Hello,

We build robot cells that load presses and stack blanks for sheet-metal shops. We need a small pneumatic magnetic gripper, in the 25 mm bore size, to use in groups on our picking frames. We expect to take 3,000 a year. It should be a mid-priced article: our customers will buy spares for years, but downtime costs them more than the gripper.

Each gripper carries 5 kg, with a safety factor of four on 6 mm steel plate and three on 2 mm plate. On release it must drop blanks as light as 50 g. Sheets arrive oily, and must neither slide nor be scratched. If the air fails, nothing may change: a held sheet stays held, and a released gripper stays released. The robot may press the face onto a stack with 200 N, sometimes onto a bowed sheet.

The frame supplies only dry air, filtered to 5 microns, at 0.2 to 0.6 MPa, with a proof pressure of 0.9 MPa. There is no electric power for gripping. Each change of state should take no more than 0.15 s at 0.5 MPa. Shops run from -10 to 60 °C.

Space on the frame is 45 x 45 mm and 60 mm in length, and each gripper may weigh 300 g. These interfaces are fixed:

- Mounting end: four M4 threads on a 30 mm square, and a 26 mm register, 2 mm deep.
- Two opposite sides: four M4 threads each, 19 mm across by 27 mm along, the first row 8 mm from the mounting end.
- Air: two M5 ports on the centreline of one of the other sides, 9 and 29 mm from the mounting end.
- Sensing: our stock D-M9 switches, which need a 4.2 mm round groove with a 3 mm mouth, must be able to report both states.

Whatever wears against the sheets must be replaceable on the robot.

Regards,
Purchasing, handling systems

## Design

**What 5 kg, 50 g and weak air ask for**

Five kilograms weigh 49 N. The factors make that 196 N on 6 mm plate and 147 N on 2 mm plate. Released, the pull must stay below the 0.49 N that a 50 g blank weighs.

A 25 mm bore has 491 mm² of area, so air gives 98 N at 0.2 MPa, 295 N at 0.6 MPa and 442 N at proof pressure. The weakest supply limits how hard the magnet may cling inside the gripper. The proof pressure sets the strength.

**The magnet is the piston**

An electromagnet needs current and drops its sheet without it. I use a permanent magnet that air moves towards the sheet or away from it.

A spring return would save one port, but it drives the piston to one end when air fails, and the brief wants both states kept. One that pushes the piston down would also take force that the air cannot spare at 0.2 MPa, as shown below.

A separate drive piston on a rod is too long. The 13.5 mm magnet with 17.5 mm of travel takes 31 mm, and a 5 mm piston with the same travel takes 22.5 mm. With 6 mm of pad and cover that is 59.5 mm, before any dividing wall or head. So the magnet rides inside a double-acting piston without a rod. The gripper is 40 mm square and 52 mm long: pad 3, cover 3, body 46.

**Bringing the flux to the sheet**

A plain aluminium floor would be easy to seal, but 1 mm of it would add 1 mm to each crossing of the flux. Instead two steel poles reach the face, only 0.3 mm from the sheet.

Four radially magnetised N52H arcs stand between a steel core and a steel sleeve. Lowered, the core surrounds the centre pole and the sleeve enters the outer pole, each with 0.4 mm of air. An aluminium joining ring keeps the poles 5.4 mm apart at the face, so the flux closes through the sheet.

Inside its chamfer, the centre pole's face is 11.23 mm across, or 99 mm². At 1.9 T, near saturation, it pulls 1.9² x 99e-6 / (2 x 1.257e-6) = 142 N. The same flux over the outer pole's 239 mm² is 0.79 T and adds about 59 N, so the flat faces give about 200 N. With the flux that enters at the chamfered edges, I estimate 212 N. The magnets have 594 mm² of inner face, so 0.32 T there supplies this flux. For 2 mm plate, which saturates sooner, I estimate 163 N, and for the released state 0.27 N.

The poles, core, sleeve and latch disc are free-cutting steel 11SMnPb30, which is low in carbon and turns well.

**98 N to lift the magnet**

I estimate 55 N of magnetic pull on the lowered piston, 10 N of guide friction and up to 25 N of seal friction. That is 90 N against 98 N. The piston seal is therefore a thin 1.5 mm cord with 10% squeeze, greased for life.

With the air off, a held 2 mm plate keeps the piston down with about 20 N. A steel latch disc at the head attracts the lifted magnet with about 10 N.

**Two ports and one throttle**

The upper port feeds the hold side through a 1 mm orifice. It lies 1.3 mm above the port's axis, so it opens above the lifted piston's wear ring.

The lower port is level with the piston's travel and cannot open into the bore. A 1.5 mm drilling takes its air down the wall, round the lower damper and through four slits.

The orifice throttles both strokes, because the hold side must fill or empty through it. The swept volume is 491 x 17.5 = 8.6 cm³. A choked 1 mm hole passes roughly 120 cm³/s at upstream density, so the release stroke takes about 0.07 s once the piston moves.

**Keeping moving steel off fixed steel**

Two acetal wear rings, 10.6 mm apart, guide the piston with 0.1 mm of play. The sleeve's tip is 9.4 mm below the lower ring, so at the loosest play, 0.15 mm, it can move 0.075 + 0.15 x 9.4 / 10.6 = 0.21 mm sideways, or 0.25 mm with run-out, within the 0.4 mm gap.

Washers cut from 1.5 mm nitrile sheet stop both strokes and keep the metal end faces 0.5 mm apart. At 0.6 MPa the upper one bears 295 / 92 = 3.2 MPa. The lower damper, moulded in TPU, is a reserve 0.2 mm below the sleeve's step.

**Closing both ends**

At the working end the cover holds the outer pole in by its flange. Air at 0.9 MPa over the 31.6 mm seal step pushes with 706 N, or 176 N on each of four M3 screws. Both seams between the poles have an O-ring, a ledge that takes outward thrust and a pressed seat that takes inward pushes.

At the head, a plug under a 26 mm circlip carries 0.9 x 531 = 478 N and leaves the 2 mm register free.

**A rubber rim for oily sheets**

The pad is fluororubber, with 24 slits that let oil out. Its rim has 315 mm² of contact, so 212 N of pull and 200 N of pressing give 1.3 MPa. I expect it to sink 0.24 mm of its 0.3 mm, so a flat sheet does not touch steel.

A bowed sheet would still touch the poles and be scratched, so a self-adhesive polyester film, 27.5 mm across and 0.05 mm thick, covers their faces. It lies in the gap that the pad sets, so it costs no pull. The magnet alone sinks the rim 0.14 mm, which leaves 0.3 - 0.05 - 0.14 = 0.11 mm between film and flat sheet; 200 N of pressing leaves 0.01 mm, which is less than the pads vary, so a flat sheet may then touch the film, but not steel. If a bowed sheet put 212 N of pull and 200 N of pressing on only 10 mm² of film, that would be 41 MPa, and polyester film yields at about 100 MPa. The film is white, so a worn spot shows the black pole.

**Making 3,000 a year**

The body is extruded in 6063-T6, which gives the switch grooves at no machining cost. It is then sawn, bored from both ends, drilled, honed, hard anodised and polished. Poles, joining ring, core, ring plate, sleeve, piston disc, wear rings, latch disc and plug are turned. The joining ring and the ring plate each have both pressed seats cut in one chucking, so that they run true. The cover is milled. The pad is compression moulded, and the lower damper is injection moulded. Magnets, screws, O-rings, films and the circlip are bought.

**Assembly and service**

Latch disc, plug and circlip go in from the head. The piston is built on the core: ring plate, sleeve, lower wear ring, then all four magnets pushed home together from a jig, wet with adhesive. The disc and its M4 screw clamp the sleeve. The greased piston enters from the working end, followed by the pole unit, already leak tested at 0.9 MPa, then the cover, the film and the pad.

The pad snaps into a groove outside the cover, so it changes on the robot. With the pad off, the old film is peeled away, the pole faces are wiped and a new film is stuck on. There are no cables or internal hoses. Fittings go into the M5 ports, and the frame carries tubes and switch leads.

**Check against the brief**

- **5 kg, factor four on 6 mm:** to be tested. The estimate is 212 N against 196 N. A pad 0.1 mm too thick costs 15 to 25 N, which could use up the margin, so every pad is gauged. At 60 °C the magnets lose about 5% of their flux, so up to a tenth of the pull, or 21 N: the hot pull must be worked out, and the magnets lengthened if it is short.
- **Factor three on 2 mm:** to be tested; 163 N against 147 N, with the same sensitivity.
- **Dropping 50 g:** to be tested; 0.27 N against 0.49 N, before the oil's cling.
- **Oily sheets not sliding:** to be tested.
- **No scratches:** to be tested. A flat sheet touches only the pad, or with 200 N of pressing perhaps the film. A bowed sheet meets the film, which should bear the 41 MPa, but a burr can cut it. The film is one more spare to renew on the robot, and the tests with 200 N on an oily, bowed sheet and with a 50 g blank must be done with it on.
- **State kept without air:** to be tested; 20 N down on 2 mm plate and 10 N up; thinner blanks are still to be calculated. With neither air nor sheet, a lowered piston may float 1.5 mm off its stop.
- **0.2 to 0.6 MPa:** to be tested at 0.2 MPa, where only 8 N is spare.
- **0.9 MPa proof:** to be tested on every pole unit, and on a closed gripper for the other joints.
- **0.15 s:** to be tested; about 0.07 s for the release stroke, plus the time the pressure takes to fall. That time and the hold stroke's need a sum first.
- **200 N pressing:** not yet met at -10 °C, otherwise to be tested. The pad rests on the cover. From a bowed sheet the pressed seats take the load, and I estimate that they hold over 300 N. At -10 °C the aluminium ring shrinks 0.008 mm more than the steel round it, out of the loosest fit's 0.017 mm. That leaves about half the hold, roughly 160 N, so the fit must be tightened.
- **-10 to 60 °C:** to be tested. The magnets are an H grade for the hot end; the nitrile stops need a life test.
- **Size:** met, 40 x 40 x 52 mm without air fittings, against 45 x 45 x 60 mm.
- **Mass:** met, under 250 g against 300 g.
- **Mounting threads, register and ports:** met; M4 on a 30 mm square, register 26 mm by 2 mm deep, side M4 19 x 27 mm from 8 mm, M5 ports at 9 and 29 mm.
- **Switches:** the grooves fit, 4.2 mm round with a 3 mm mouth; sensing is to be tested. The "holding" switch may turn on before the stroke ends, so the controller must wait out the stroke, which the buyer has yet to agree to.
- **Wear part changed on the robot:** met for the pad; to be tested for the film, which must stick to wiped pole faces that were oily.
- **Mid price:** not costed.

design.py (build123d, millimetres) builds the pieces and their assembly, and ends with product, the parts list, where each made piece names the folder of its shop programs. Its other words: bodies: what moves as one, the first standing still; joins: how the copies of a body hold; joints: a tree, each at 0 in the pose drawn; flexible: thin and springy; stops: copies that meet at the end of a range; cables: drawn only; order: each copy with the way it comes from, and how far; show: about six seconds of the product at work; stands: false if it is held, hung or bolted down; mounted: what a wall, door or bench holds; part_of: the larger machine; carries: the load of its use; yearly: how many are made in a year; spec: the ratings, loads, sizes and flows of such a product; drives: what moves each axis; tools: tool points with their payload; tolerances: datums, sizes and fits that matter, by piece.

FILE: design.py
"""Pneumatic magnetic gripper, 25 mm bore: a rodless air cylinder whose piston carries a permanent magnet."""

import math

from build123d import *


# ---------------------------------------------------------------- main sizes
WIDTH = 40
HEIGHT = 52
CORNER = 2.5  # chamfer of the four long edges
BORE = 25
STROKE = 17.5
COVER_T = 3
PAD_T = 3
BODY_L = HEIGHT - COVER_T - PAD_T
POLE_GAP = 0.3
SCREW_SQUARE = 30  # pitch of the cover screws, and of the head's mounting holes

# ---------------------------------------------------------------- fits and edges
PRESS = 0.03  # interference of a pressed seat as cut, on the diameter; the two coats add 0.02
PILOT = 0.05  # play of a spigot that centres, on the diameter
CLEAR = 0.1  # play of a piece that only drops in
WIDE_CLEAR = 0.2  # play of a soft piece, or of a stack of turned ones
FLUX_GAP = 0.8  # air between a moving and a fixed pole, on the diameter
END_GAP = 0.5  # metal stays this far from metal at both ends of the stroke
EDGE = 0.3  # lead-in chamfer, 45 degrees
FINE_EDGE = 0.2  # the same on a thin wall
SEAL_LEAD = 0.5  # length of the lead-in that a seal passes
PRESS_LEAD = 0.3  # length of the lead-in of a pressed seat
LEAD_ANGLE = 30
DRILL_POINT = 140
TAP_LEAD = 1.5  # pitches that a bottoming tap (form E) goes past the full thread
TAP_RUNOUT = 1.5  # pitches of drilled hole under the tap's tip
PITCH = {3: 0.5, 4: 0.7, 5: 0.8}  # ISO metric coarse

# ---------------------------------------------------------------- O-rings, NBR: bore x cord
PISTON_SEAL = (22, 1.5)  # a thin cord, lightly squeezed and greased, for low friction
PISTON_SEAL_DEPTH = 1.35  # its radial room: 10% squeeze
HEAD_SEAL = (24, 1)
POLE_SEAL = (30, 1)
RING_SEAL = (22, 1)  # between joining ring and outer pole
CENTRE_SEAL = (13, 1)  # between centre pole and joining ring
CORE_SEAL = (8, 1)
STEP_SEAL_DEPTH = 0.8  # radial room of the 1 mm cords: 20% squeeze
STEP_SEAL_L = 1.3

# ---------------------------------------------------------------- body
GROOVE_PITCH = 17  # keyhole grooves for D-M9 switches
GROOVE_MOUTH = 3
GROOVE_D = 4.2
GROOVE_SINK = 2.5  # from the face to the groove's centre
RECESS_W = 7
RECESS_DEPTH = 0.5
PORT_THREAD = 5  # M5 x 0.8 air ports, ISO 16030
PORT_DEPTH = 4.5  # of full thread; the tap's lead and run-out put the flat floor deeper, behind a small step
HOLD_PORT_Z = BODY_L - 9
RELEASE_PORT_Z = BODY_L - 29
ORIFICE_D = 1  # behind the hold port: throttles its air, in and out
ORIFICE_RISE = 1.3  # above the port's axis, so that it opens over the lifted piston's wear ring
ORIFICE_Z = HOLD_PORT_Z + ORIFICE_RISE
AIRWAY_D = 1.5  # runs down the wall from the release port
AIRWAY_R = 14.1
MOUNT_THREAD = 4
SIDE_HOLE_DEPTH = 7  # of full thread
SIDE_HOLE_ACROSS = 19
SIDE_HOLE_ALONG = 27
SIDE_HOLE_TOP_Z = BODY_L - 8
HEAD_HOLE_DEPTH = 8
COVER_THREAD = 3
COVER_HOLE_DEPTH = 6
POLE_SEAT_D = 30  # centres the outer pole
POLE_SEAT_L = 6.5
POLE_SEAL_STEP_D = POLE_SEAT_D + 2 * STEP_SEAL_DEPTH
HEAD_D = 26  # takes latch disc and plug, and registers an adapter
HEAD_L = 6.2  # ends above the hold port
CLIP_SINK = 2
CLIP_GROOVE_D = 27.2  # DIN 472, 26 x 1.2
CLIP_GROOVE_W = 1.3

# ---------------------------------------------------------------- end cover and its screws
COVER_W = 39.5
COVER_RECESS = 1.5  # takes the outer pole's flange
NOTCH_W = 4.5  # lets a switch pass into its groove
SCREW_HOLE_D = 3.4
SCREW_SINK_D = 5.7
SCREW_SINK = 0.5  # the heads lie this far under the face
SCREW_HEAD_D = 5.5
SCREW_HEAD_RIM = 0.2
SCREW_L = 8
SCREW_KEY = 2
SCREW_KEY_DEPTH = 1.1
SCREW_CONE_Z = SCREW_SINK + SCREW_HEAD_RIM - (SCREW_SINK_D - SCREW_HEAD_D) / 2  # where the countersink's cone begins

# ---------------------------------------------------------------- pad, fluororubber of 90 Shore A
# The magnet sinks the rim by 0.14 at most, and by 0.24 with 200 N of pressing added: the poles stay off a flat sheet.
PAD_D = 36
SLITS = 24
SLIT_W = 0.5
SLIT_DEPTH = 0.5
PAD_LIP_T = 1.5
PAD_LIP_LEAD = 1  # length of the lip's lead-in, whose mouth is wider than the pole
PAD_STRETCH = 0.3  # the lip grips the floor of its groove, on the diameter
FILM_D = 27.5  # on the pole faces; the pad's lip passes round it
FILM_T = 0.05  # with its adhesive; a flat sheet may touch it only when pressed on

# ---------------------------------------------------------------- pole unit: three black pieces, flush in one face
# Both seams have an O-ring, a ledge against air and piston, and a pressed seat that holds over 300 N against a push on the face.
POLE_D = 29
POLE_GROOVE_D = 28.2  # takes the pad's lip
POLE_FLANGE_D = 32.6
POLE_FLANGE_T = COVER_RECESS - CLEAR  # the cover seats on the body, and the lower damper presses the flange on its lip
POLE_BORE = 24
POLE_SEAL_BORE = RING_SEAL[0] + 2 * STEP_SEAL_DEPTH
DAMPER_SEAT = 0.5
JOINING_D = 22.4
JOINING_SEAT_L = 1.5
JOINING_LAND = 0.5  # on each side of the seal's groove
JOINING_FLANGE_D = POLE_SEAL_BORE - CLEAR
JOINING_GROOVE_Z = JOINING_SEAT_L + JOINING_LAND
JOINING_T = JOINING_GROOVE_Z + STEP_SEAL_L + JOINING_LAND
CENTRE_D = 11.6
CENTRE_NECK_D = CENTRE_SEAL[0]
NECK_LEAD = 0.4  # lead-in for the centre seal, twice its squeeze, ISO 3601-2
NECK_LEAD_ANGLE = 20
NECK_LEAD_R = 0.2  # rounds both its edges
NECK_TIP_D = CENTRE_NECK_D - 2 * NECK_LEAD * math.tan(math.radians(NECK_LEAD_ANGLE))
CENTRE_SEAL_BORE = CENTRE_NECK_D + 2 * STEP_SEAL_DEPTH
CENTRE_FLANGE_D = CENTRE_SEAL_BORE - CLEAR
CENTRE_FLANGE_Z = JOINING_T - JOINING_LAND
CENTRE_SEAT_L = CENTRE_FLANGE_Z - STEP_SEAL_L
POST_D = 12.5
POST_L = 6.8

DAMPER_T = 1.5
DAMPER_POCKET = DAMPER_T - END_GAP
CORE_DAMPER_D = 11.8
CORE_DAMPER_BORE = 3  # gives it room to bulge
CORE_POCKET_D = CORE_DAMPER_D + WIDE_CLEAR
UPPER_DAMPER_D = 14.2
UPPER_DAMPER_BORE = 8.2
UPPER_POCKET_D = UPPER_DAMPER_D + WIDE_CLEAR
LOWER_DAMPER_D = 27  # lies wholly on the outer pole's flat seat
LOWER_DAMPER_RESERVE = 0.2  # under the sleeve's step, which reaches it only if the core damper gives so far
LOWER_DAMPER_SQUEEZE = 0.2  # of its rim, by the body's shoulder
LOWER_DAMPER_SLITS = 4  # let the release air into the bore
LOWER_DAMPER_SLIT_W = 2
LOWER_DAMPER_SLIT_DEPTH = 0.7

# ---------------------------------------------------------------- piston
# Magnetic circuit, N52H in free-cutting steel: about 212 N on 6 mm plate and 163 N on 2 mm, 0.27 N released.
# Without air a held 2 mm plate keeps the piston down with 20 N, and the latch disc keeps it up with 10 N.
# With neither air nor plate, the lowered piston may float 1.5 mm above its stop.
MAGNET_PULL = 65  # newtons at most against the release air: 55 along the bore, 10 of guide friction. The seal adds 25 at most; 0.2 MPa gives 98
MAGNET_D = 21.5
MAGNET_BORE = 15
MAGNET_L = 13.5
MAGNETS = 4
MAGNET_ARC = 88
BOND = 0.1  # room for adhesive on each side of the magnets, on the diameter
CORE_D = MAGNET_BORE - BOND
CORE_COLLAR_D = 16
CORE_COLLAR_T = 0.6
COLLAR_ROOM_D = 16.4  # in the ring plate; the collar clears the radius in its corner
CORE_RECESS_D = POST_D + FLUX_GAP
SPIGOT_D = 8
SPIGOT_L = 2.4  # the disc is screwed down on its end
SPIGOT_BORE_L = SPIGOT_L - CLEAR
PISTON_THREAD = 4
PISTON_THREAD_DEPTH = 5
PLATE_D = 23
PLATE_T = 0.6
PLATE_PILOT_L = 0.6
CORE_L = PLATE_T + PLATE_PILOT_L + MAGNET_L + CLEAR  # to the foot of the spigot
PISTON_D = 24.7
SLEEVE_BORE = MAGNET_D + BOND
SLEEVE_NOSE_D = POLE_BORE - FLUX_GAP
SLEEVE_NIP = 0.04  # the disc presses the sleeve so far against the ring plate, which springs and clamps it
# One wear ring stands at each end of the piston's rim. At the loosest fit, tilt and run-out take 0.25 of the 0.4 between the poles.
WEAR_PLAY = 0.1  # on the diameter; 0.03 to 0.15 with the coats, a bore within 0.01, grooves within 0.02 and walls within 0.015
WEAR_RING_D = BORE - WEAR_PLAY
WEAR_RING_T = 0.8
WEAR_RING_W = 1.8
WEAR_RING_SPLIT = 1
WEAR_GROOVE_D = WEAR_RING_D - 2 * WEAR_RING_T
WEAR_GROOVE_W = WEAR_RING_W + WIDE_CLEAR
WEAR_LAND = 0.7
RAMP = 0.8  # 45 degrees; starts inside a wear ring's bore and spreads it
RAMP_LAND = 0.3
SLEEVE_PILOT_D = PISTON_D - 2 * RAMP
SLEEVE_PILOT_L = 1
DISC_SKIRT_L = SLEEVE_PILOT_L - WIDE_CLEAR
PISTON_GROOVE_Z = 1.2
PISTON_GROOVE_D = BORE - 2 * PISTON_SEAL_DEPTH
PISTON_GROOVE_W = 2
DISC_RECESS_D = 20.6  # ring recess for the latch disc
DISC_HUB_D = 13.6  # meets the upper damper
DISC_HUB_L = 5.5
DISC_SCREW_HOLE = 4.5
DISC_COUNTERBORE_D = 8
DISC_COUNTERBORE = 2
BUTTON_D = 7.6  # ISO 7380 M4 x 6
BUTTON_H = 2.2
BUTTON_RIM = 0.3
BUTTON_TOP_D = 3.1
BUTTON_L = 6
BUTTON_KEY = 2.5
BUTTON_KEY_DEPTH = 1.3

# ---------------------------------------------------------------- head
LATCH_FLANGE_T = 0.8
LATCH_HUB_D = 19.5  # the room round the hub is the ring way of the hold air
LATCH_RING_TIP_D = 17
LATCH_RING_L = 2
HEAD_SEAL_STEP_D = HEAD_D - 2 * STEP_SEAL_DEPTH
CLIP_T = 1.2  # DIN 472, 26 x 1.2
CLIP_LUG = 4.7
CLIP_B = 2.8
CLIP_HOLE = 2
CLIP_GAP = 5.3

# ---------------------------------------------------------------- heights above the pad's rim, piston down
BODY_Z = PAD_T + COVER_T
LOWER_DAMPER_Z = BODY_Z + POLE_SEAT_L + LOWER_DAMPER_SQUEEZE - DAMPER_T
CORE_Z = POLE_GAP + JOINING_T + END_GAP
CORE_DAMPER_Z = POLE_GAP + JOINING_T + POST_L
SLEEVE_Z = CORE_Z + PLATE_T
MAGNET_Z = SLEEVE_Z + PLATE_PILOT_L
DISC_Z = CORE_Z + CORE_L + SPIGOT_L - SPIGOT_BORE_L
LATCH_Z = HEIGHT - HEAD_L
UPPER_DAMPER_Z = DISC_Z + DISC_HUB_L + STROKE
PLUG_Z = LATCH_Z + LATCH_FLANGE_T
CLIP_Z = HEIGHT - CLIP_SINK - CLIP_GROOVE_W

# ---------------------------------------------------------------- sizes that follow from the heights
POLE_LIP_T = PAD_T - PAD_LIP_T - POLE_GAP
POLE_FLANGE_Z = BODY_Z - COVER_RECESS - POLE_GAP
POLE_L = LOWER_DAMPER_Z + DAMPER_SEAT - POLE_GAP
SLEEVE_L = DISC_Z + SLEEVE_NIP - SLEEVE_Z
SLEEVE_NOSE_L = LOWER_DAMPER_Z + DAMPER_T + LOWER_DAMPER_RESERVE - SLEEVE_Z
SLEEVE_GROOVE_Z = SLEEVE_NOSE_L + WEAR_LAND
DISC_L = BODY_Z + ORIFICE_Z + ORIFICE_D / 2 - STROKE - DISC_Z  # lifted, its top ramp stands before the orifice
DISC_GROOVE_Z = DISC_L - RAMP - RAMP_LAND - WEAR_GROOVE_W
DISC_RECESS_Z = DISC_HUB_L - LATCH_RING_L
LATCH_HUB_L = LATCH_Z - UPPER_DAMPER_Z - END_GAP
CORE_SEAL_STEP_D = SPIGOT_D + 2 * STEP_SEAL_DEPTH
PLUG_T = CLIP_Z + CLIP_GROOVE_W - CLIP_T - WIDE_CLEAR - PLUG_Z

SCREW_PLACES = [(sx * SCREW_SQUARE / 2, sy * SCREW_SQUARE / 2) for sx, sy in ((1, 1), (-1, 1), (-1, -1), (1, -1))]
GROOVE_PLACES = [(sx * GROOVE_PITCH / 2, sy * (WIDTH / 2 - GROOVE_SINK)) for sy in (-1, 1) for sx in (-1, 1)]
SIDE_HOLES = [(s * SIDE_HOLE_ACROSS / 2, z) for s in (-1, 1) for z in (SIDE_HOLE_TOP_Z, SIDE_HOLE_TOP_Z - SIDE_HOLE_ALONG)]
UP = (Align.CENTER, Align.CENTER, Align.MIN)
DOWN = (Align.CENTER, Align.CENTER, Align.MAX)


def point_length(d):
    return d / 2 / math.tan(math.radians(DRILL_POINT / 2))


def lead_width(length):
    return length * math.tan(math.radians(LEAD_ANGLE))


def tapped_depth(thread, depth):
    return depth + TAP_LEAD * PITCH[thread]


def drilled_depth(thread, depth):
    return tapped_depth(thread, depth) + TAP_RUNOUT * PITCH[thread]


def rims(builder, *places):
    """The circular edges about the z axis at each (diameter, height)."""
    circles = builder.edges().filter_by(GeomType.CIRCLE)
    return [e for e in circles for d, z in places if abs(2 * e.radius - d) < 1e-4 and (e.arc_center - Vector(0, 0, z)).length < 1e-4]


def half_section(*steps, bores=()):
    """Half section of a turned piece on the XZ plane. Steps and bores are (diameter, from, to)."""
    with BuildSketch(Plane.XZ) as half:
        for mode, bands in ((Mode.ADD, steps), (Mode.SUBTRACT, bores)):
            for d, z0, z1 in bands:
                with Locations((0, z0)):
                    Rectangle(d / 2, z1 - z0, align=Align.MIN, mode=mode)
    return half.sketch


def lead_in(d, z, length, turn=0):
    """The taper into a bore whose mouth looks up at height z, or down with a turn of 180."""
    with BuildPart() as taper:
        with Locations(Location((0, 0, z), (turn, 0, 0))):
            Cone(d / 2, d / 2 + lead_width(length), length, align=DOWN)
    return taper.part


def tapped_hole(thread, depth, mouth=0, flat=False):
    """A blind hole that runs down from z = 0: full thread to that depth, the tap's lead, its run-out, and a drill point or flat floor."""
    r, core, tapped, drilled = thread / 2, (thread - PITCH[thread]) / 2, tapped_depth(thread, depth), drilled_depth(thread, depth)
    tip = drilled if flat else drilled + point_length(2 * core)
    with BuildPart() as hole:
        with BuildSketch(Plane.XZ):
            Polygon((0, 0), (0, -tip), (core, -drilled), (core, -tapped), (r, -tapped), *[(r, -mouth)] * bool(mouth), (r + mouth, 0), align=None)
        revolve(axis=Axis.Z)
    return hole.part


def body_profile():
    """The outline of the extrusion."""
    with BuildSketch() as profile:
        Rectangle(WIDTH, WIDTH)
        chamfer(profile.vertices(), CORNER)
        with Locations(*GROOVE_PLACES):
            Circle(GROOVE_D / 2, mode=Mode.SUBTRACT)
        with GridLocations(GROOVE_PITCH, WIDTH, 2, 2):
            Rectangle(GROOVE_MOUTH, 2 * GROOVE_SINK, mode=Mode.SUBTRACT)
        with PolarLocations((WIDTH - RECESS_DEPTH) / 2, 2):
            Trapezoid(RECESS_W, RECESS_DEPTH, 45, rotation=90, mode=Mode.SUBTRACT)
    return profile.sketch


def make_body():
    """The cylinder bore is honed, hard anodised and polished to Ra 0.4. Origin: the middle of the face that the cover lies on."""
    with BuildPart() as body:
        extrude(body_profile(), amount=BODY_L)
        clip_z = CLIP_Z - BODY_Z
        bores = half_section(
            (BORE, 0, BODY_L),
            (POLE_SEAT_D, 0, POLE_SEAT_L),
            (POLE_SEAL_STEP_D, 0, STEP_SEAL_L),
            (HEAD_D, BODY_L - HEAD_L, BODY_L),
            (CLIP_GROOVE_D, clip_z, clip_z + CLIP_GROOVE_W),
        )
        revolve(bores, Axis.Z, mode=Mode.SUBTRACT)
        for d, z, turn in ((POLE_SEAL_STEP_D, 0, 180), (POLE_SEAT_D, STEP_SEAL_L, 180), (BORE, POLE_SEAT_L, 180), (HEAD_D, clip_z, 0), (HEAD_D, BODY_L, 0)):
            add(lead_in(d, z, SEAL_LEAD, turn), mode=Mode.SUBTRACT)
        with Locations(*[Location((0, -WIDTH / 2, z), (90, 0, 0)) for z in (HOLD_PORT_Z, RELEASE_PORT_Z)]):
            add(tapped_hole(PORT_THREAD, PORT_DEPTH, flat=True), mode=Mode.SUBTRACT)
        with Locations(Location((0, -WIDTH / 2, ORIFICE_Z), (90, 0, 0))):
            Cylinder(ORIFICE_D / 2, WIDTH / 2, align=DOWN, mode=Mode.SUBTRACT)
        with Locations((0, -AIRWAY_R, RELEASE_PORT_Z - point_length(AIRWAY_D))):
            Cylinder(AIRWAY_D / 2, RELEASE_PORT_Z, align=DOWN, mode=Mode.SUBTRACT)
            Cone(AIRWAY_D / 2, 0, point_length(AIRWAY_D), align=UP, mode=Mode.SUBTRACT)
        with Locations(*[Location((side * WIDTH / 2, y, z), (0, side * 90, 0)) for side in (-1, 1) for y, z in SIDE_HOLES]):
            add(tapped_hole(MOUNT_THREAD, SIDE_HOLE_DEPTH), mode=Mode.SUBTRACT)
        with Locations(*[(x, y, BODY_L) for x, y in SCREW_PLACES]):
            add(tapped_hole(MOUNT_THREAD, HEAD_HOLE_DEPTH, EDGE), mode=Mode.SUBTRACT)
        with Locations(*[Location((x, y, 0), (180, 0, 0)) for x, y in SCREW_PLACES]):
            add(tapped_hole(COVER_THREAD, COVER_HOLE_DEPTH, EDGE), mode=Mode.SUBTRACT)
    return body.part


def make_end_cover():
    """Origin: the middle of its outer face."""
    with BuildPart() as cover:
        with BuildSketch() as outline:
            Rectangle(COVER_W, COVER_W)
            chamfer(outline.vertices(), CORNER)
            with GridLocations(GROOVE_PITCH, WIDTH, 2, 2):
                SlotCenterToCenter(2 * GROOVE_SINK, NOTCH_W, rotation=90, mode=Mode.SUBTRACT)
        extrude(amount=COVER_T)
        lip = COVER_T - COVER_RECESS
        revolve(half_section((POLE_D + CLEAR, 0, lip), (POLE_FLANGE_D + CLEAR, lip, COVER_T)), Axis.Z, mode=Mode.SUBTRACT)
        chamfer(rims(cover, (POLE_D + CLEAR, lip)), EDGE)
        with Locations(*SCREW_PLACES):
            Hole(SCREW_HOLE_D / 2)
            Cylinder(SCREW_SINK_D / 2, SCREW_CONE_Z, align=UP, mode=Mode.SUBTRACT)
            with Locations((0, 0, SCREW_CONE_Z)):
                Cone(SCREW_SINK_D / 2, 0, SCREW_SINK_D / 2, align=UP, mode=Mode.SUBTRACT)
    return cover.part


def make_pad():
    """A friction ring; its slits let oil out from under the rim."""
    lip_bore = POLE_GROOVE_D - PAD_STRETCH
    with BuildPart() as pad:
        revolve(half_section((PAD_D, 0, PAD_T), bores=[(lip_bore, 0, PAD_T), (POLE_D, 0, PAD_T - PAD_LIP_T)]), Axis.Z)
        add(lead_in(lip_bore, PAD_T, PAD_LIP_LEAD), mode=Mode.SUBTRACT)
        with PolarLocations((PAD_D + POLE_D) / 4, SLITS, start_angle=180 / SLITS):
            Box(PAD_D - POLE_D, SLIT_W, SLIT_DEPTH, align=UP, mode=Mode.SUBTRACT)
    return pad.part


def make_film():
    """A self-adhesive disc that keeps a bowed sheet off the steel."""
    with BuildPart() as film:
        Cylinder(FILM_D / 2, FILM_T, align=UP)
    return film.part


def make_outer_pole():
    """Origin: the middle of the working face."""
    flange_top, seat_z = POLE_FLANGE_Z + POLE_FLANGE_T, POLE_L - DAMPER_SEAT
    with BuildPart() as pole:
        section = half_section(
            (POLE_D, 0, POLE_LIP_T),
            (POLE_GROOVE_D, POLE_LIP_T, POLE_LIP_T + PAD_LIP_T),
            (POLE_D, POLE_LIP_T + PAD_LIP_T, POLE_FLANGE_Z),
            (POLE_FLANGE_D, POLE_FLANGE_Z, flange_top),
            (POLE_SEAT_D - PILOT, flange_top, POLE_L),
            bores=[(JOINING_D, 0, JOINING_SEAT_L), (POLE_SEAL_BORE, JOINING_SEAT_L, JOINING_T), (POLE_BORE, JOINING_T, seat_z), (LOWER_DAMPER_D + WIDE_CLEAR, seat_z, POLE_L)],
        )
        revolve(section, Axis.Z)
        chamfer(rims(pole, (POLE_D, 0), (POLE_FLANGE_D, POLE_FLANGE_Z), (POLE_SEAT_D - PILOT, POLE_L)), EDGE)
        add(lead_in(JOINING_D, JOINING_SEAT_L, PRESS_LEAD), mode=Mode.SUBTRACT)
        with Locations((0, 0, JOINING_T)):  # lead-in for the ring's seal
            Cone(POLE_SEAL_BORE / 2, POLE_BORE / 2, SEAL_LEAD, align=DOWN, mode=Mode.SUBTRACT)
    return pole.part


def make_joining_ring():
    """Keeps the poles apart. Origin: the middle of the working face."""
    groove_top = JOINING_GROOVE_Z + STEP_SEAL_L
    with BuildPart() as ring:
        section = half_section(
            (JOINING_D + PRESS, 0, JOINING_SEAT_L),
            (JOINING_FLANGE_D, JOINING_SEAT_L, JOINING_GROOVE_Z),
            (RING_SEAL[0], JOINING_GROOVE_Z, groove_top),
            (JOINING_FLANGE_D, groove_top, JOINING_T),
            bores=[(CENTRE_D, 0, CENTRE_SEAT_L), (CENTRE_SEAL_BORE, CENTRE_SEAT_L, JOINING_T)],
        )
        revolve(section, Axis.Z)
        chamfer(rims(ring, (JOINING_D + PRESS, 0)), FINE_EDGE)
        add(lead_in(CENTRE_D, CENTRE_SEAT_L, PRESS_LEAD), mode=Mode.SUBTRACT)
        add(lead_in(CENTRE_SEAL_BORE, JOINING_T, SEAL_LEAD), mode=Mode.SUBTRACT)
    return ring.part


def make_centre_pole():
    """Its neck bears on the joining ring, and its flange shuts the seal in. Origin: the middle of the working face."""
    top = JOINING_T + POST_L
    lead = [(NECK_TIP_D / 2, CENTRE_SEAT_L), (CENTRE_NECK_D / 2, CENTRE_SEAT_L + NECK_LEAD)]
    with BuildPart() as pole:
        section = half_section(
            (CENTRE_D + PRESS, 0, CENTRE_SEAT_L),
            (CENTRE_FLANGE_D, CENTRE_FLANGE_Z, JOINING_T),
            (POST_D, JOINING_T, top),
        )
        with BuildSketch(Plane.XZ) as neck:  # with the lead-in for the centre seal
            Polygon((0, CENTRE_SEAT_L), *lead, (CENTRE_NECK_D / 2, CENTRE_FLANGE_Z), (0, CENTRE_FLANGE_Z), align=None)
            fillet([neck.vertices().sort_by_distance(corner)[0] for corner in lead], NECK_LEAD_R)
        revolve(axis=Axis.Z)
        revolve(section, Axis.Z)
        chamfer(rims(pole, (POST_D, top)), EDGE)
        chamfer(rims(pole, (CENTRE_D + PRESS, 0)), FINE_EDGE)
    return pole.part


def make_lower_damper():
    with BuildPart() as damper:
        revolve(half_section((LOWER_DAMPER_D, 0, DAMPER_T), bores=[(POLE_BORE, 0, DAMPER_T)]), Axis.Z)
        chamfer(rims(damper, (LOWER_DAMPER_D, 0)), EDGE)
        with Locations((0, 0, DAMPER_T)), PolarLocations(BORE / 2, LOWER_DAMPER_SLITS, start_angle=180 / LOWER_DAMPER_SLITS):
            Box(LOWER_DAMPER_D - POLE_BORE, LOWER_DAMPER_SLIT_W, LOWER_DAMPER_SLIT_DEPTH, align=DOWN, mode=Mode.SUBTRACT)
    return damper.part


def make_core():
    """The inner pole of the piston. Origin: the middle of its lower end."""
    top, floor = CORE_L + SPIGOT_L, POST_L + DAMPER_POCKET
    with BuildPart() as core:
        section = half_section(
            (CORE_COLLAR_D, 0, CORE_COLLAR_T),
            (CORE_D, CORE_COLLAR_T, CORE_L),
            (SPIGOT_D - PILOT, CORE_L, top),
            bores=[(CORE_RECESS_D, 0, POST_L), (CORE_POCKET_D, POST_L, floor)],
        )
        revolve(section, Axis.Z)
        chamfer(rims(core, (SPIGOT_D - PILOT, top), (CORE_D, CORE_L), (CORE_RECESS_D, 0), (CORE_POCKET_D, POST_L)), EDGE)
        with Locations((0, 0, top)):
            add(tapped_hole(PISTON_THREAD, PISTON_THREAD_DEPTH, EDGE), mode=Mode.SUBTRACT)
    return core.part


def flat_damper(d, bore):
    """A washer cut from sheet, which is bonded to the floor of a plain pocket."""
    with BuildPart() as damper:
        Cylinder(d / 2, DAMPER_T, align=UP)
        Hole(bore / 2)
    return damper.part


def make_core_damper():
    return flat_damper(CORE_DAMPER_D, CORE_DAMPER_BORE)


def make_ring_plate():
    """Closes the magnet pocket. Pressed on the core and into the sleeve, it holds them concentric without shorting them."""
    top = PLATE_T + PLATE_PILOT_L
    with BuildPart() as plate:
        section = half_section((PLATE_D, 0, PLATE_T), (SLEEVE_BORE + PRESS, PLATE_T, top), bores=[(COLLAR_ROOM_D, 0, CORE_COLLAR_T), (CORE_D - PRESS, 0, top)])
        revolve(section, Axis.Z)
        chamfer(rims(plate, (PLATE_D, 0), (CORE_D - PRESS, CORE_COLLAR_T), (COLLAR_ROOM_D, 0)), FINE_EDGE)
    return plate.part


def make_sleeve():
    """The outer pole of the piston; it ends level with the magnets."""
    groove_top, pilot_z = SLEEVE_GROOVE_Z + WEAR_GROOVE_W, SLEEVE_L - SLEEVE_PILOT_L
    with BuildPart() as sleeve:
        section = half_section(
            (SLEEVE_NOSE_D, 0, SLEEVE_NOSE_L),
            (PISTON_D, SLEEVE_NOSE_L, SLEEVE_GROOVE_Z),
            (WEAR_GROOVE_D, SLEEVE_GROOVE_Z, groove_top),
            (PISTON_D, groove_top, pilot_z - RAMP),
            (SLEEVE_PILOT_D, pilot_z, SLEEVE_L),
        )
        revolve(section, Axis.Z)
        with Locations((0, 0, pilot_z)):
            Cone(PISTON_D / 2, SLEEVE_PILOT_D / 2, RAMP, align=DOWN)
        Hole(SLEEVE_BORE / 2)
        chamfer(rims(sleeve, (SLEEVE_NOSE_D, 0), (SLEEVE_BORE, 0), (SLEEVE_PILOT_D, SLEEVE_L), (SLEEVE_BORE, SLEEVE_L)), FINE_EDGE)
    return sleeve.part


def make_magnet():
    with BuildPart() as magnet:
        revolve(half_section((MAGNET_D, 0, MAGNET_L), bores=[(MAGNET_BORE, 0, MAGNET_L)]), Axis.Z, MAGNET_ARC)
        chamfer(magnet.edges().filter_by(GeomType.CIRCLE), EDGE)
    return magnet.part


def make_wear_ring():
    with BuildPart() as ring:
        revolve(half_section((WEAR_RING_D, 0, WEAR_RING_W), bores=[(WEAR_GROOVE_D, 0, WEAR_RING_W)]), Axis.Z)
        with Locations((BORE / 2, 0, 0)):
            Box(BORE / 2, WEAR_RING_SPLIT, WEAR_RING_W, align=UP, mode=Mode.SUBTRACT)
    return ring.part


def make_piston_disc():
    """Its tall rim carries the seal and the upper wear ring, and passes round the latch disc. Origin: the middle of its underside."""
    with BuildPart() as disc:
        section = half_section(
            (PISTON_D, -DISC_SKIRT_L, DISC_L),
            bores=[
                (SLEEVE_PILOT_D + PILOT, -DISC_SKIRT_L, 0),
                (CORE_SEAL_STEP_D, 0, STEP_SEAL_L),
                (SPIGOT_D, 0, SPIGOT_BORE_L),
                (DISC_SCREW_HOLE, 0, DISC_HUB_L),
                (DISC_COUNTERBORE_D, DISC_HUB_L - DISC_COUNTERBORE, DISC_HUB_L),
                (DISC_RECESS_D, DISC_HUB_L, DISC_L),
            ],
        )
        revolve(section, Axis.Z)
        for d, z, width in ((PISTON_GROOVE_D, PISTON_GROOVE_Z, PISTON_GROOVE_W), (WEAR_GROOVE_D, DISC_GROOVE_Z, WEAR_GROOVE_W)):
            revolve(half_section((BORE, z, z + width), bores=[(d, 0, DISC_L)]), Axis.Z, mode=Mode.SUBTRACT)
        revolve(half_section((DISC_RECESS_D, DISC_RECESS_Z, DISC_HUB_L), bores=[(DISC_HUB_D, 0, DISC_L)]), Axis.Z, mode=Mode.SUBTRACT)
        chamfer(rims(disc, (PISTON_D, DISC_L)), RAMP)
        chamfer(rims(disc, (SLEEVE_PILOT_D + PILOT, -DISC_SKIRT_L), (DISC_RECESS_D, DISC_L), (CORE_SEAL_STEP_D, 0), (SPIGOT_D, STEP_SEAL_L)), EDGE)
    return disc.part


def make_latch_disc():
    """Draws the lifted magnet, so that the piston stays up without air. Origin: the middle of its seat."""
    tip = -LATCH_HUB_L - LATCH_RING_L
    with BuildPart() as latch:
        revolve(half_section((HEAD_D - CLEAR, 0, LATCH_FLANGE_T), (LATCH_HUB_D, -LATCH_HUB_L, 0)), Axis.Z)
        with Locations((0, 0, tip)):
            Cone(LATCH_RING_TIP_D / 2, LATCH_HUB_D / 2, LATCH_RING_L, align=UP)
            Cylinder(UPPER_POCKET_D / 2, LATCH_RING_L + DAMPER_POCKET, align=UP, mode=Mode.SUBTRACT)
        chamfer(rims(latch, (UPPER_POCKET_D, tip)), EDGE)
    return latch.part


def make_upper_damper():
    return flat_damper(UPPER_DAMPER_D, UPPER_DAMPER_BORE)


def make_head_plug():
    """Its seal lies in a step, on the latch disc's flange."""
    with BuildPart() as plug:
        revolve(half_section((HEAD_SEAL_STEP_D, 0, STEP_SEAL_L), (HEAD_D - CLEAR, STEP_SEAL_L, PLUG_T)), Axis.Z)
        chamfer(rims(plug, (HEAD_SEAL_STEP_D, 0)), EDGE)
    return plug.part


def make_o_ring(bore, cord):
    with BuildPart() as ring:
        Torus((bore + cord) / 2, cord / 2)
    return ring.part


def make_circlip():
    outer = CLIP_GROOVE_D / 2
    reach, across = outer - CLIP_LUG + CLIP_HOLE, CLIP_GAP / 2 + CLIP_HOLE  # a plier hole from the middle of the ring, and of the gap
    turn = math.asin(across / reach)
    with BuildPart() as ring:
        with BuildSketch() as flat:
            Circle(outer + CLIP_B)
            with Locations((0, -0.2 * CLIP_B)):
                Circle(outer - 0.8 * CLIP_B, mode=Mode.SUBTRACT)  # off centre: the ring thins towards its lugs
            with Locations(Location((0, 0, 0), (0, 0, math.degrees(turn)))):
                with Locations((-CLIP_GAP / 4, -outer)):
                    Rectangle(2 * CLIP_HOLE + CLIP_GAP / 2, 2 * CLIP_LUG)
            mirror(about=Plane.YZ)
            Circle(outer, mode=Mode.INTERSECT)
            Rectangle(CLIP_GAP, 2 * outer, align=(Align.CENTER, Align.MAX), mode=Mode.SUBTRACT)
            fillet(flat.vertices(), 0.2 * CLIP_B)
            with Locations(*[(side * across, -reach * math.cos(turn)) for side in (-1, 1)]):
                Circle(CLIP_HOLE / 2, mode=Mode.SUBTRACT)
        extrude(amount=CLIP_T)
    return ring.part


COVER_SCREW_HEAD = SCREW_HEAD_RIM + (SCREW_HEAD_D - COVER_THREAD) / 2


def make_cover_screw():
    """Origin: the middle of the head's face; the shank points to -z."""
    with BuildPart() as screw:
        Cylinder(COVER_THREAD / 2, SCREW_L, align=DOWN)
        chamfer(rims(screw, (COVER_THREAD, -SCREW_L)), EDGE)
        Cylinder(SCREW_HEAD_D / 2, SCREW_HEAD_RIM, align=DOWN)
        with Locations((0, 0, -SCREW_HEAD_RIM)):
            Cone(COVER_THREAD / 2, SCREW_HEAD_D / 2, COVER_SCREW_HEAD - SCREW_HEAD_RIM, align=DOWN)
        with BuildSketch():
            RegularPolygon(SCREW_KEY / 2, 6, major_radius=False)
        extrude(amount=-SCREW_KEY_DEPTH, mode=Mode.SUBTRACT)
    return screw.part


def make_piston_screw():
    with BuildPart() as screw:
        with BuildSketch(Plane.XZ):
            with BuildLine():
                Polyline((BUTTON_TOP_D / 2, BUTTON_H), (0, BUTTON_H), (0, 0), (BUTTON_D / 2, 0), (BUTTON_D / 2, BUTTON_RIM))
                RadiusArc((BUTTON_TOP_D / 2, BUTTON_H), (BUTTON_D / 2, BUTTON_RIM), PISTON_THREAD)
            make_face()
        revolve(axis=Axis.Z)
        Cylinder(PISTON_THREAD / 2, BUTTON_L, align=DOWN)
        chamfer(rims(screw, (PISTON_THREAD, -BUTTON_L)), EDGE)
        with BuildSketch(Plane.XY.offset(BUTTON_H)):
            RegularPolygon(BUTTON_KEY / 2, 6, major_radius=False)
        extrude(amount=-BUTTON_KEY_DEPTH, mode=Mode.SUBTRACT)
    return screw.part


if __name__ == "__main__":
    cover_screw, magnet, wear_ring = make_cover_screw(), make_magnet(), make_wear_ring()
    wear_ring_lift = (WEAR_GROOVE_W - WEAR_RING_W) / 2
    assembly = Compound(children=[
        Location((0, 0, BODY_Z)) * make_body(),  # Body-1
        Location((0, 0, PAD_T)) * make_end_cover(),  # End cover-1
        *[Location((x, y, PAD_T + SCREW_SINK), (180, 0, 0)) * cover_screw for x, y in SCREW_PLACES],  # Cover screw
        Location((0, 0, 0)) * make_pad(),  # Pad-1
        Location((0, 0, POLE_GAP - FILM_T)) * make_film(),  # Film-1
        Location((0, 0, POLE_GAP)) * make_outer_pole(),  # Outer pole-1
        Location((0, 0, POLE_GAP)) * make_joining_ring(),  # Joining ring-1
        Location((0, 0, POLE_GAP)) * make_centre_pole(),  # Centre pole-1
        Location((0, 0, POLE_GAP + JOINING_GROOVE_Z + STEP_SEAL_L / 2)) * make_o_ring(*RING_SEAL),  # Ring seal-1
        Location((0, 0, POLE_GAP + CENTRE_SEAT_L + STEP_SEAL_L / 2)) * make_o_ring(*CENTRE_SEAL),  # Centre seal-1
        Location((0, 0, BODY_Z + STEP_SEAL_L / 2)) * make_o_ring(*POLE_SEAL),  # Pole seal-1
        Location((0, 0, LOWER_DAMPER_Z)) * make_lower_damper(),  # Lower damper-1
        Location((0, 0, CORE_Z)) * make_core(),  # Core-1
        Location((0, 0, CORE_DAMPER_Z)) * make_core_damper(),  # Core damper-1
        Location((0, 0, CORE_Z)) * make_ring_plate(),  # Ring plate-1
        Location((0, 0, SLEEVE_Z)) * make_sleeve(),  # Sleeve-1
        *[Location((0, 0, MAGNET_Z), (0, 0, k * 360 / MAGNETS)) * magnet for k in range(MAGNETS)],  # Magnet
        Location((0, 0, SLEEVE_Z + SLEEVE_GROOVE_Z + wear_ring_lift)) * wear_ring,  # Wear ring-1
        Location((0, 0, DISC_Z + DISC_GROOVE_Z + wear_ring_lift), (0, 0, 180)) * wear_ring,  # Wear ring-2
        Location((0, 0, DISC_Z + STEP_SEAL_L / 2)) * make_o_ring(*CORE_SEAL),  # Core seal-1
        Location((0, 0, DISC_Z)) * make_piston_disc(),  # Piston disc-1
        Location((0, 0, DISC_Z + DISC_HUB_L - DISC_COUNTERBORE)) * make_piston_screw(),  # Piston screw-1
        Location((0, 0, DISC_Z + PISTON_GROOVE_Z + PISTON_GROOVE_W / 2)) * make_o_ring(*PISTON_SEAL),  # Piston seal-1
        Location((0, 0, LATCH_Z)) * make_latch_disc(),  # Latch disc-1
        Location((0, 0, UPPER_DAMPER_Z)) * make_upper_damper(),  # Upper damper-1
        Location((0, 0, PLUG_Z)) * make_head_plug(),  # Head plug-1
        Location((0, 0, PLUG_Z + STEP_SEAL_L / 2)) * make_o_ring(*HEAD_SEAL),  # Head seal-1
        Location((0, 0, CLIP_Z)) * make_circlip(),  # Circlip-1
    ])

MAGNET_COPIES = [f"Magnet-{k + 1}" for k in range(MAGNETS)]
COVER_SCREW_COPIES = [f"Cover screw-{k + 1}" for k in range(len(SCREW_PLACES))]
MAGNET_GRAMS = 7.5e-3 * math.pi / 4 * (MAGNET_D**2 - MAGNET_BORE**2) * MAGNET_L * MAGNET_ARC / 360
PISTON_AREA = math.pi / 4 * BORE**2
POLE_STEEL = "free-cutting steel 11SMnPb30"  # low in carbon, magnetically soft
ALUMINIUM = "aluminium 6061-T6"
DAMPER_SHEET = "rubber NBR"
ANODISED = "#b4b9d6 anodised aluminium"
FROM_ABOVE, FROM_BELOW = [0, 0, 1], [0, 0, -1]


def o_ring(size):
    return {"bought": "ORING {}x{}".format(*size), "material": "rubber NBR", "finish": "black rubber"}


product = {
    "name": "Pneumatic magnetic gripper, 25 mm bore",
    "yearly": 3000,
    "pieces": {
        "Body": {"folder": "body", "material": "aluminium 6063-T6", "finish": ANODISED},
        "End cover": {"folder": "end_cover", "material": ALUMINIUM, "finish": ANODISED},
        "Pad": {"folder": "pad", "material": "rubber FKM", "finish": "black rubber"},
        "Outer pole": {"folder": "outer_pole", "material": POLE_STEEL, "finish": "#17171a black nickel"},
        "Joining ring": {"folder": "joining_ring", "material": ALUMINIUM, "finish": "#17171a anodised aluminium"},
        "Centre pole": {"folder": "centre_pole", "material": POLE_STEEL, "finish": "#17171a black nickel"},  # plated like the outer pole
        "Lower damper": {"folder": "lower_damper", "material": "TPU", "finish": "#d9a441 plastic"},
        "Core": {"folder": "core", "material": POLE_STEEL, "finish": "nickel"},
        "Core damper": {"folder": "core_damper", "material": DAMPER_SHEET, "finish": "#d9a441 rubber"},
        "Ring plate": {"folder": "ring_plate", "material": ALUMINIUM, "finish": "anodised aluminium"},
        "Sleeve": {"folder": "sleeve", "material": POLE_STEEL, "finish": "nickel"},
        "Wear ring": {"folder": "wear_ring", "material": "acetal (POM)", "finish": "white plastic", "flexible": True},
        "Piston disc": {"folder": "piston_disc", "material": ALUMINIUM, "finish": "anodised aluminium"},
        "Latch disc": {"folder": "latch_disc", "material": POLE_STEEL, "finish": "nickel"},
        "Upper damper": {"folder": "upper_damper", "material": DAMPER_SHEET, "finish": "#d9a441 rubber"},
        "Head plug": {"folder": "head_plug", "material": ALUMINIUM, "finish": ANODISED},
        "Magnet": {"bought": f"neodymium arc magnet N52H, {MAGNET_D} x {MAGNET_BORE} x {MAGNET_L}, {MAGNET_ARC} degrees, magnetised radially", "material": "neodymium", "finish": "nickel", "grams": round(MAGNET_GRAMS, 1)},
        "Cover screw": {
            "bought": f"countersunk hexagon socket screw M{COVER_THREAD}x{SCREW_L}, small head {SCREW_HEAD_D}",
            "material": "steel",
            "finish": "blackened steel",
            "grams": 0.5,
            "threads": [{"male": True, "d": COVER_THREAD, "pitch": PITCH[COVER_THREAD], "from": [0, 0, -COVER_SCREW_HEAD], "to": [0, 0, -SCREW_L]}],
        },
        "Piston screw": {"bought": f"ISO7380 M{PISTON_THREAD}x{BUTTON_L}"},
        "Piston seal": o_ring(PISTON_SEAL),
        "Head seal": o_ring(HEAD_SEAL),
        "Pole seal": o_ring(POLE_SEAL),
        "Ring seal": o_ring(RING_SEAL),
        "Centre seal": o_ring(CENTRE_SEAL),
        "Core seal": o_ring(CORE_SEAL),
        "Film": {"bought": f"self-adhesive polyester film disc, {FILM_D} x {FILM_T}", "material": "polyester (PET)", "finish": "white plastic", "grams": 0.04},
        "Circlip": {"bought": "bore circlip DIN 472 26 x 1.2, groove 27.2 x 1.3", "material": "spring steel", "finish": "blackened spring steel", "grams": 1.6},
    },
    "bodies": {
        "housing": ["Body-1"],
        "piston": ["Core-1", "Core damper-1", "Ring plate-1", "Sleeve-1", *MAGNET_COPIES, "Wear ring-1", "Wear ring-2", "Core seal-1", "Piston disc-1", "Piston screw-1", "Piston seal-1"],
    },
    "joins": [
        ["Joining ring-1", "Outer pole-1", "press"],
        ["Centre pole-1", "Joining ring-1", "press"],
        ["Ring plate-1", "Core-1", "press"],
        ["Ring plate-1", "Sleeve-1", "press"],
        ["Pad-1", "Outer pole-1", "snap"],
        *[["Film-1", piece, "glue"] for piece in ("Outer pole-1", "Joining ring-1", "Centre pole-1")],
        ["Core damper-1", "Core-1", "glue"],
        ["Upper damper-1", "Latch disc-1", "glue"],
        ["Wear ring-1", "Sleeve-1", "snap"],
        ["Wear ring-2", "Piston disc-1", "snap"],
        ["Circlip-1", "Body-1", "snap"],
        *[[copy, pole, "glue"] for copy in MAGNET_COPIES for pole in ("Core-1", "Sleeve-1")],
        ["Piston screw-1", "Core-1", "glue"],  # thread lock on a tightened screw
        *[[copy, "Body-1", "glue"] for copy in COVER_SCREW_COPIES],  # thread lock of medium strength that a key undoes
    ],
    # The piston is round and free to turn as well, which changes nothing
    "joints": [{"name": "lift", "type": "slide", "on": "housing", "moves": "piston", "at": [0, 0, DISC_Z], "axis": [0, 0, 1], "range": [0, STROKE]}],
    "stops": [
        {"joint": "lift", "at": 0, "between": ["Core damper-1", "Centre pole-1"]},
        {"joint": "lift", "at": STROKE, "between": ["Piston disc-1", "Upper damper-1"]},
    ],
    # The cylinder gives its rated thrust at 0.5 MPa and its peak at 0.6 MPa.
    "drives": [{"joint": "lift", "by": ["Body-1", "Piston disc-1"], "rated": round(0.5 * PISTON_AREA), "peak": round(0.6 * PISTON_AREA), "speed": 250}],
    "tools": [{"on": "Centre pole-1", "at": [0, 0, 0], "payload_kg": 5}],
    # Supply: dry air at 0.2 to 0.6 MPa from the robot's valves, at two M5 ports. There is no electric rail, board or cable.
    #   Hold:    upper port, orifice, ring way round the latch disc's hub, top of the piston.
    #   Release: lower port, airway down the wall, ring way round the lower damper, its four slits, underside of the piston.
    #   Stop:    with both ports vented a held sheet stays held, and a lifted magnet stays up.
    # Optional switches read the magnet's own field: "released" 12 from the head, "holding" 23 from it, where the lifted magnet's field changes sign.
    "cables": [],
    "order": [
        {"put": ["Body-1"]},
        {"group": "latch", "steps": [
            {"put": ["Latch disc-1"]},
            {"put": ["Upper damper-1"], "from": FROM_BELOW, "travel": 10},
        ]},
        {"put": ["@latch"], "from": FROM_ABOVE, "travel": 20},
        {"group": "plug", "steps": [
            {"put": ["Head plug-1"]},
            {"put": ["Head seal-1"], "from": FROM_BELOW, "travel": 10},
        ]},
        {"put": ["@plug"], "from": FROM_ABOVE, "travel": 15},
        {"put": ["Circlip-1"], "from": FROM_ABOVE, "travel": 10},
        {"group": "disc", "steps": [
            {"put": ["Piston disc-1"]},
            {"put": ["Wear ring-2"], "from": FROM_ABOVE, "travel": 10},
            {"put": ["Piston seal-1"], "from": FROM_ABOVE, "travel": 10},  # greased, up the ramp and over the fitted wear ring
        ]},
        # A brass jig holds the four magnets in clocked pockets, all with the same pole inward.
        {"group": "magnets", "steps": [{"put": MAGNET_COPIES[:1]}, *[{"put": [copy], "from": FROM_ABOVE, "travel": 20} for copy in MAGNET_COPIES[1:]]]},
        {"group": "piston", "steps": [
            {"put": ["Core-1"]},  # on a brass nest
            {"put": ["Ring plate-1"], "from": FROM_ABOVE, "travel": 25},
            {"put": ["Sleeve-1"], "from": FROM_ABOVE, "travel": 25},
            {"put": ["Wear ring-1"], "from": FROM_ABOVE, "travel": 15},
            {"put": ["@magnets"], "from": FROM_ABOVE, "travel": 25},  # the jig stands on the sleeve, and a ring punch pushes all four home, wet with adhesive
            {"put": ["Core seal-1"], "from": FROM_ABOVE, "travel": 10},
            {"put": ["@disc"], "from": FROM_ABOVE, "travel": 10},
            {"put": ["Piston screw-1"], "from": FROM_ABOVE, "travel": 15},  # clamps the sleeve; then the adhesive cures
            {"put": ["Core damper-1"], "from": FROM_BELOW, "travel": 12},
        ]},
        {"put": ["@piston"], "from": FROM_BELOW, "travel": 30},  # bore, seal and wear rings are greased for life with 0.3 g of lithium soap grease
        {"group": "centre", "steps": [
            {"put": ["Centre pole-1"]},
            {"put": ["Centre seal-1"], "from": FROM_BELOW, "travel": 10},
        ]},
        {"group": "ring", "steps": [
            {"put": ["Joining ring-1"]},
            {"put": ["Ring seal-1"], "from": FROM_ABOVE, "travel": 10},
        ]},
        {"group": "poles", "steps": [
            {"put": ["Outer pole-1"]},  # face down on a flat anvil
            {"put": ["@ring"], "from": FROM_ABOVE, "travel": 15},
            {"put": ["@centre"], "from": FROM_ABOVE, "travel": 15},  # then the unit is leak tested at 0.9 MPa
            {"put": ["Pole seal-1"], "from": FROM_ABOVE, "travel": 10},
            {"put": ["Lower damper-1"], "from": FROM_ABOVE, "travel": 10},
        ]},
        {"put": ["@poles"], "from": FROM_BELOW, "travel": 15},
        {"put": ["End cover-1"], "from": FROM_BELOW, "travel": 12},
        {"put": COVER_SCREW_COPIES, "from": FROM_BELOW, "travel": 15},
        {"put": ["Film-1"], "from": FROM_BELOW, "travel": 10},
        {"put": ["Pad-1"], "from": FROM_BELOW, "travel": 10},
    ],
    "show": [
        {"move": {"lift": STROKE}, "seconds": 1.5},
        {"move": {"lift": 0}, "seconds": 1.5},
        {"move": {"lift": STROKE}, "seconds": 1.5},
        {"move": {"lift": 0}, "seconds": 1.5},
    ],
    # The pole unit's two pressed seats, as cut: each band lies about its size, so that the loosest pair is still tight once coated.
    "tolerances": {
        "Outer pole": {"features": [{"at": [JOINING_D / 2, 0, JOINING_SEAT_L / 2], "size": "JS8"}]},
        "Joining ring": {"features": [
            {"at": [(JOINING_D + PRESS) / 2, 0, JOINING_SEAT_L / 2], "size": "js8"},
            {"at": [CENTRE_D / 2, 0, CENTRE_SEAT_L / 2], "size": "JS8"},
        ]},
        "Centre pole": {"features": [{"at": [(CENTRE_D + PRESS) / 2, 0, CENTRE_SEAT_L / 2], "size": "js8"}]},
    },
    "carries": [{"on": ["Centre pole-1", "Outer pole-1"], "newtons": 200}],
    "stands": False,
    "mounted": ["Body-1"],
    "part_of": "robot arm",
    "spec": {
        "size": [WIDTH, WIDTH, HEIGHT],
        "grams": 244,
        "mates": [["Body-1", "M5"], ["Body-1", "M4"], ["Body-1", f"holes {SCREW_SQUARE}"]],
        "work": [{"drive": "lift", "by": "fluid", "out": "lift", "travel": STROKE, "newtons": MAGNET_PULL, "rated": round(0.2 * PISTON_AREA)}],
        "loads": [
            {"in": "Body-1", "bar": 9},  # proof pressure
            {"on": "Pad-1", "newtons": 200, "way": [0, 0, 1]},  # allowed pressing load on the face
            {"on": "Centre pole-1", "newtons": 200, "way": [0, 0, 1]},  # the same load from a bowed sheet
        ],
        "flows": [
            {"of": "air", "bar": 6, "in": [0, 1 - WIDTH / 2, BODY_Z + HOLD_PORT_Z], "out": [0, 0, UPPER_DAMPER_Z - STROKE / 2], "open": {"lift": 0}, "bore": ORIFICE_D},
            {"of": "air", "bar": 6, "in": [0, 1 - WIDTH / 2, BODY_Z + RELEASE_PORT_Z], "out": [0, 0, CORE_DAMPER_Z + STROKE / 2], "open": {"lift": STROKE}, "bore": ORIFICE_D},
        ],
    },
}
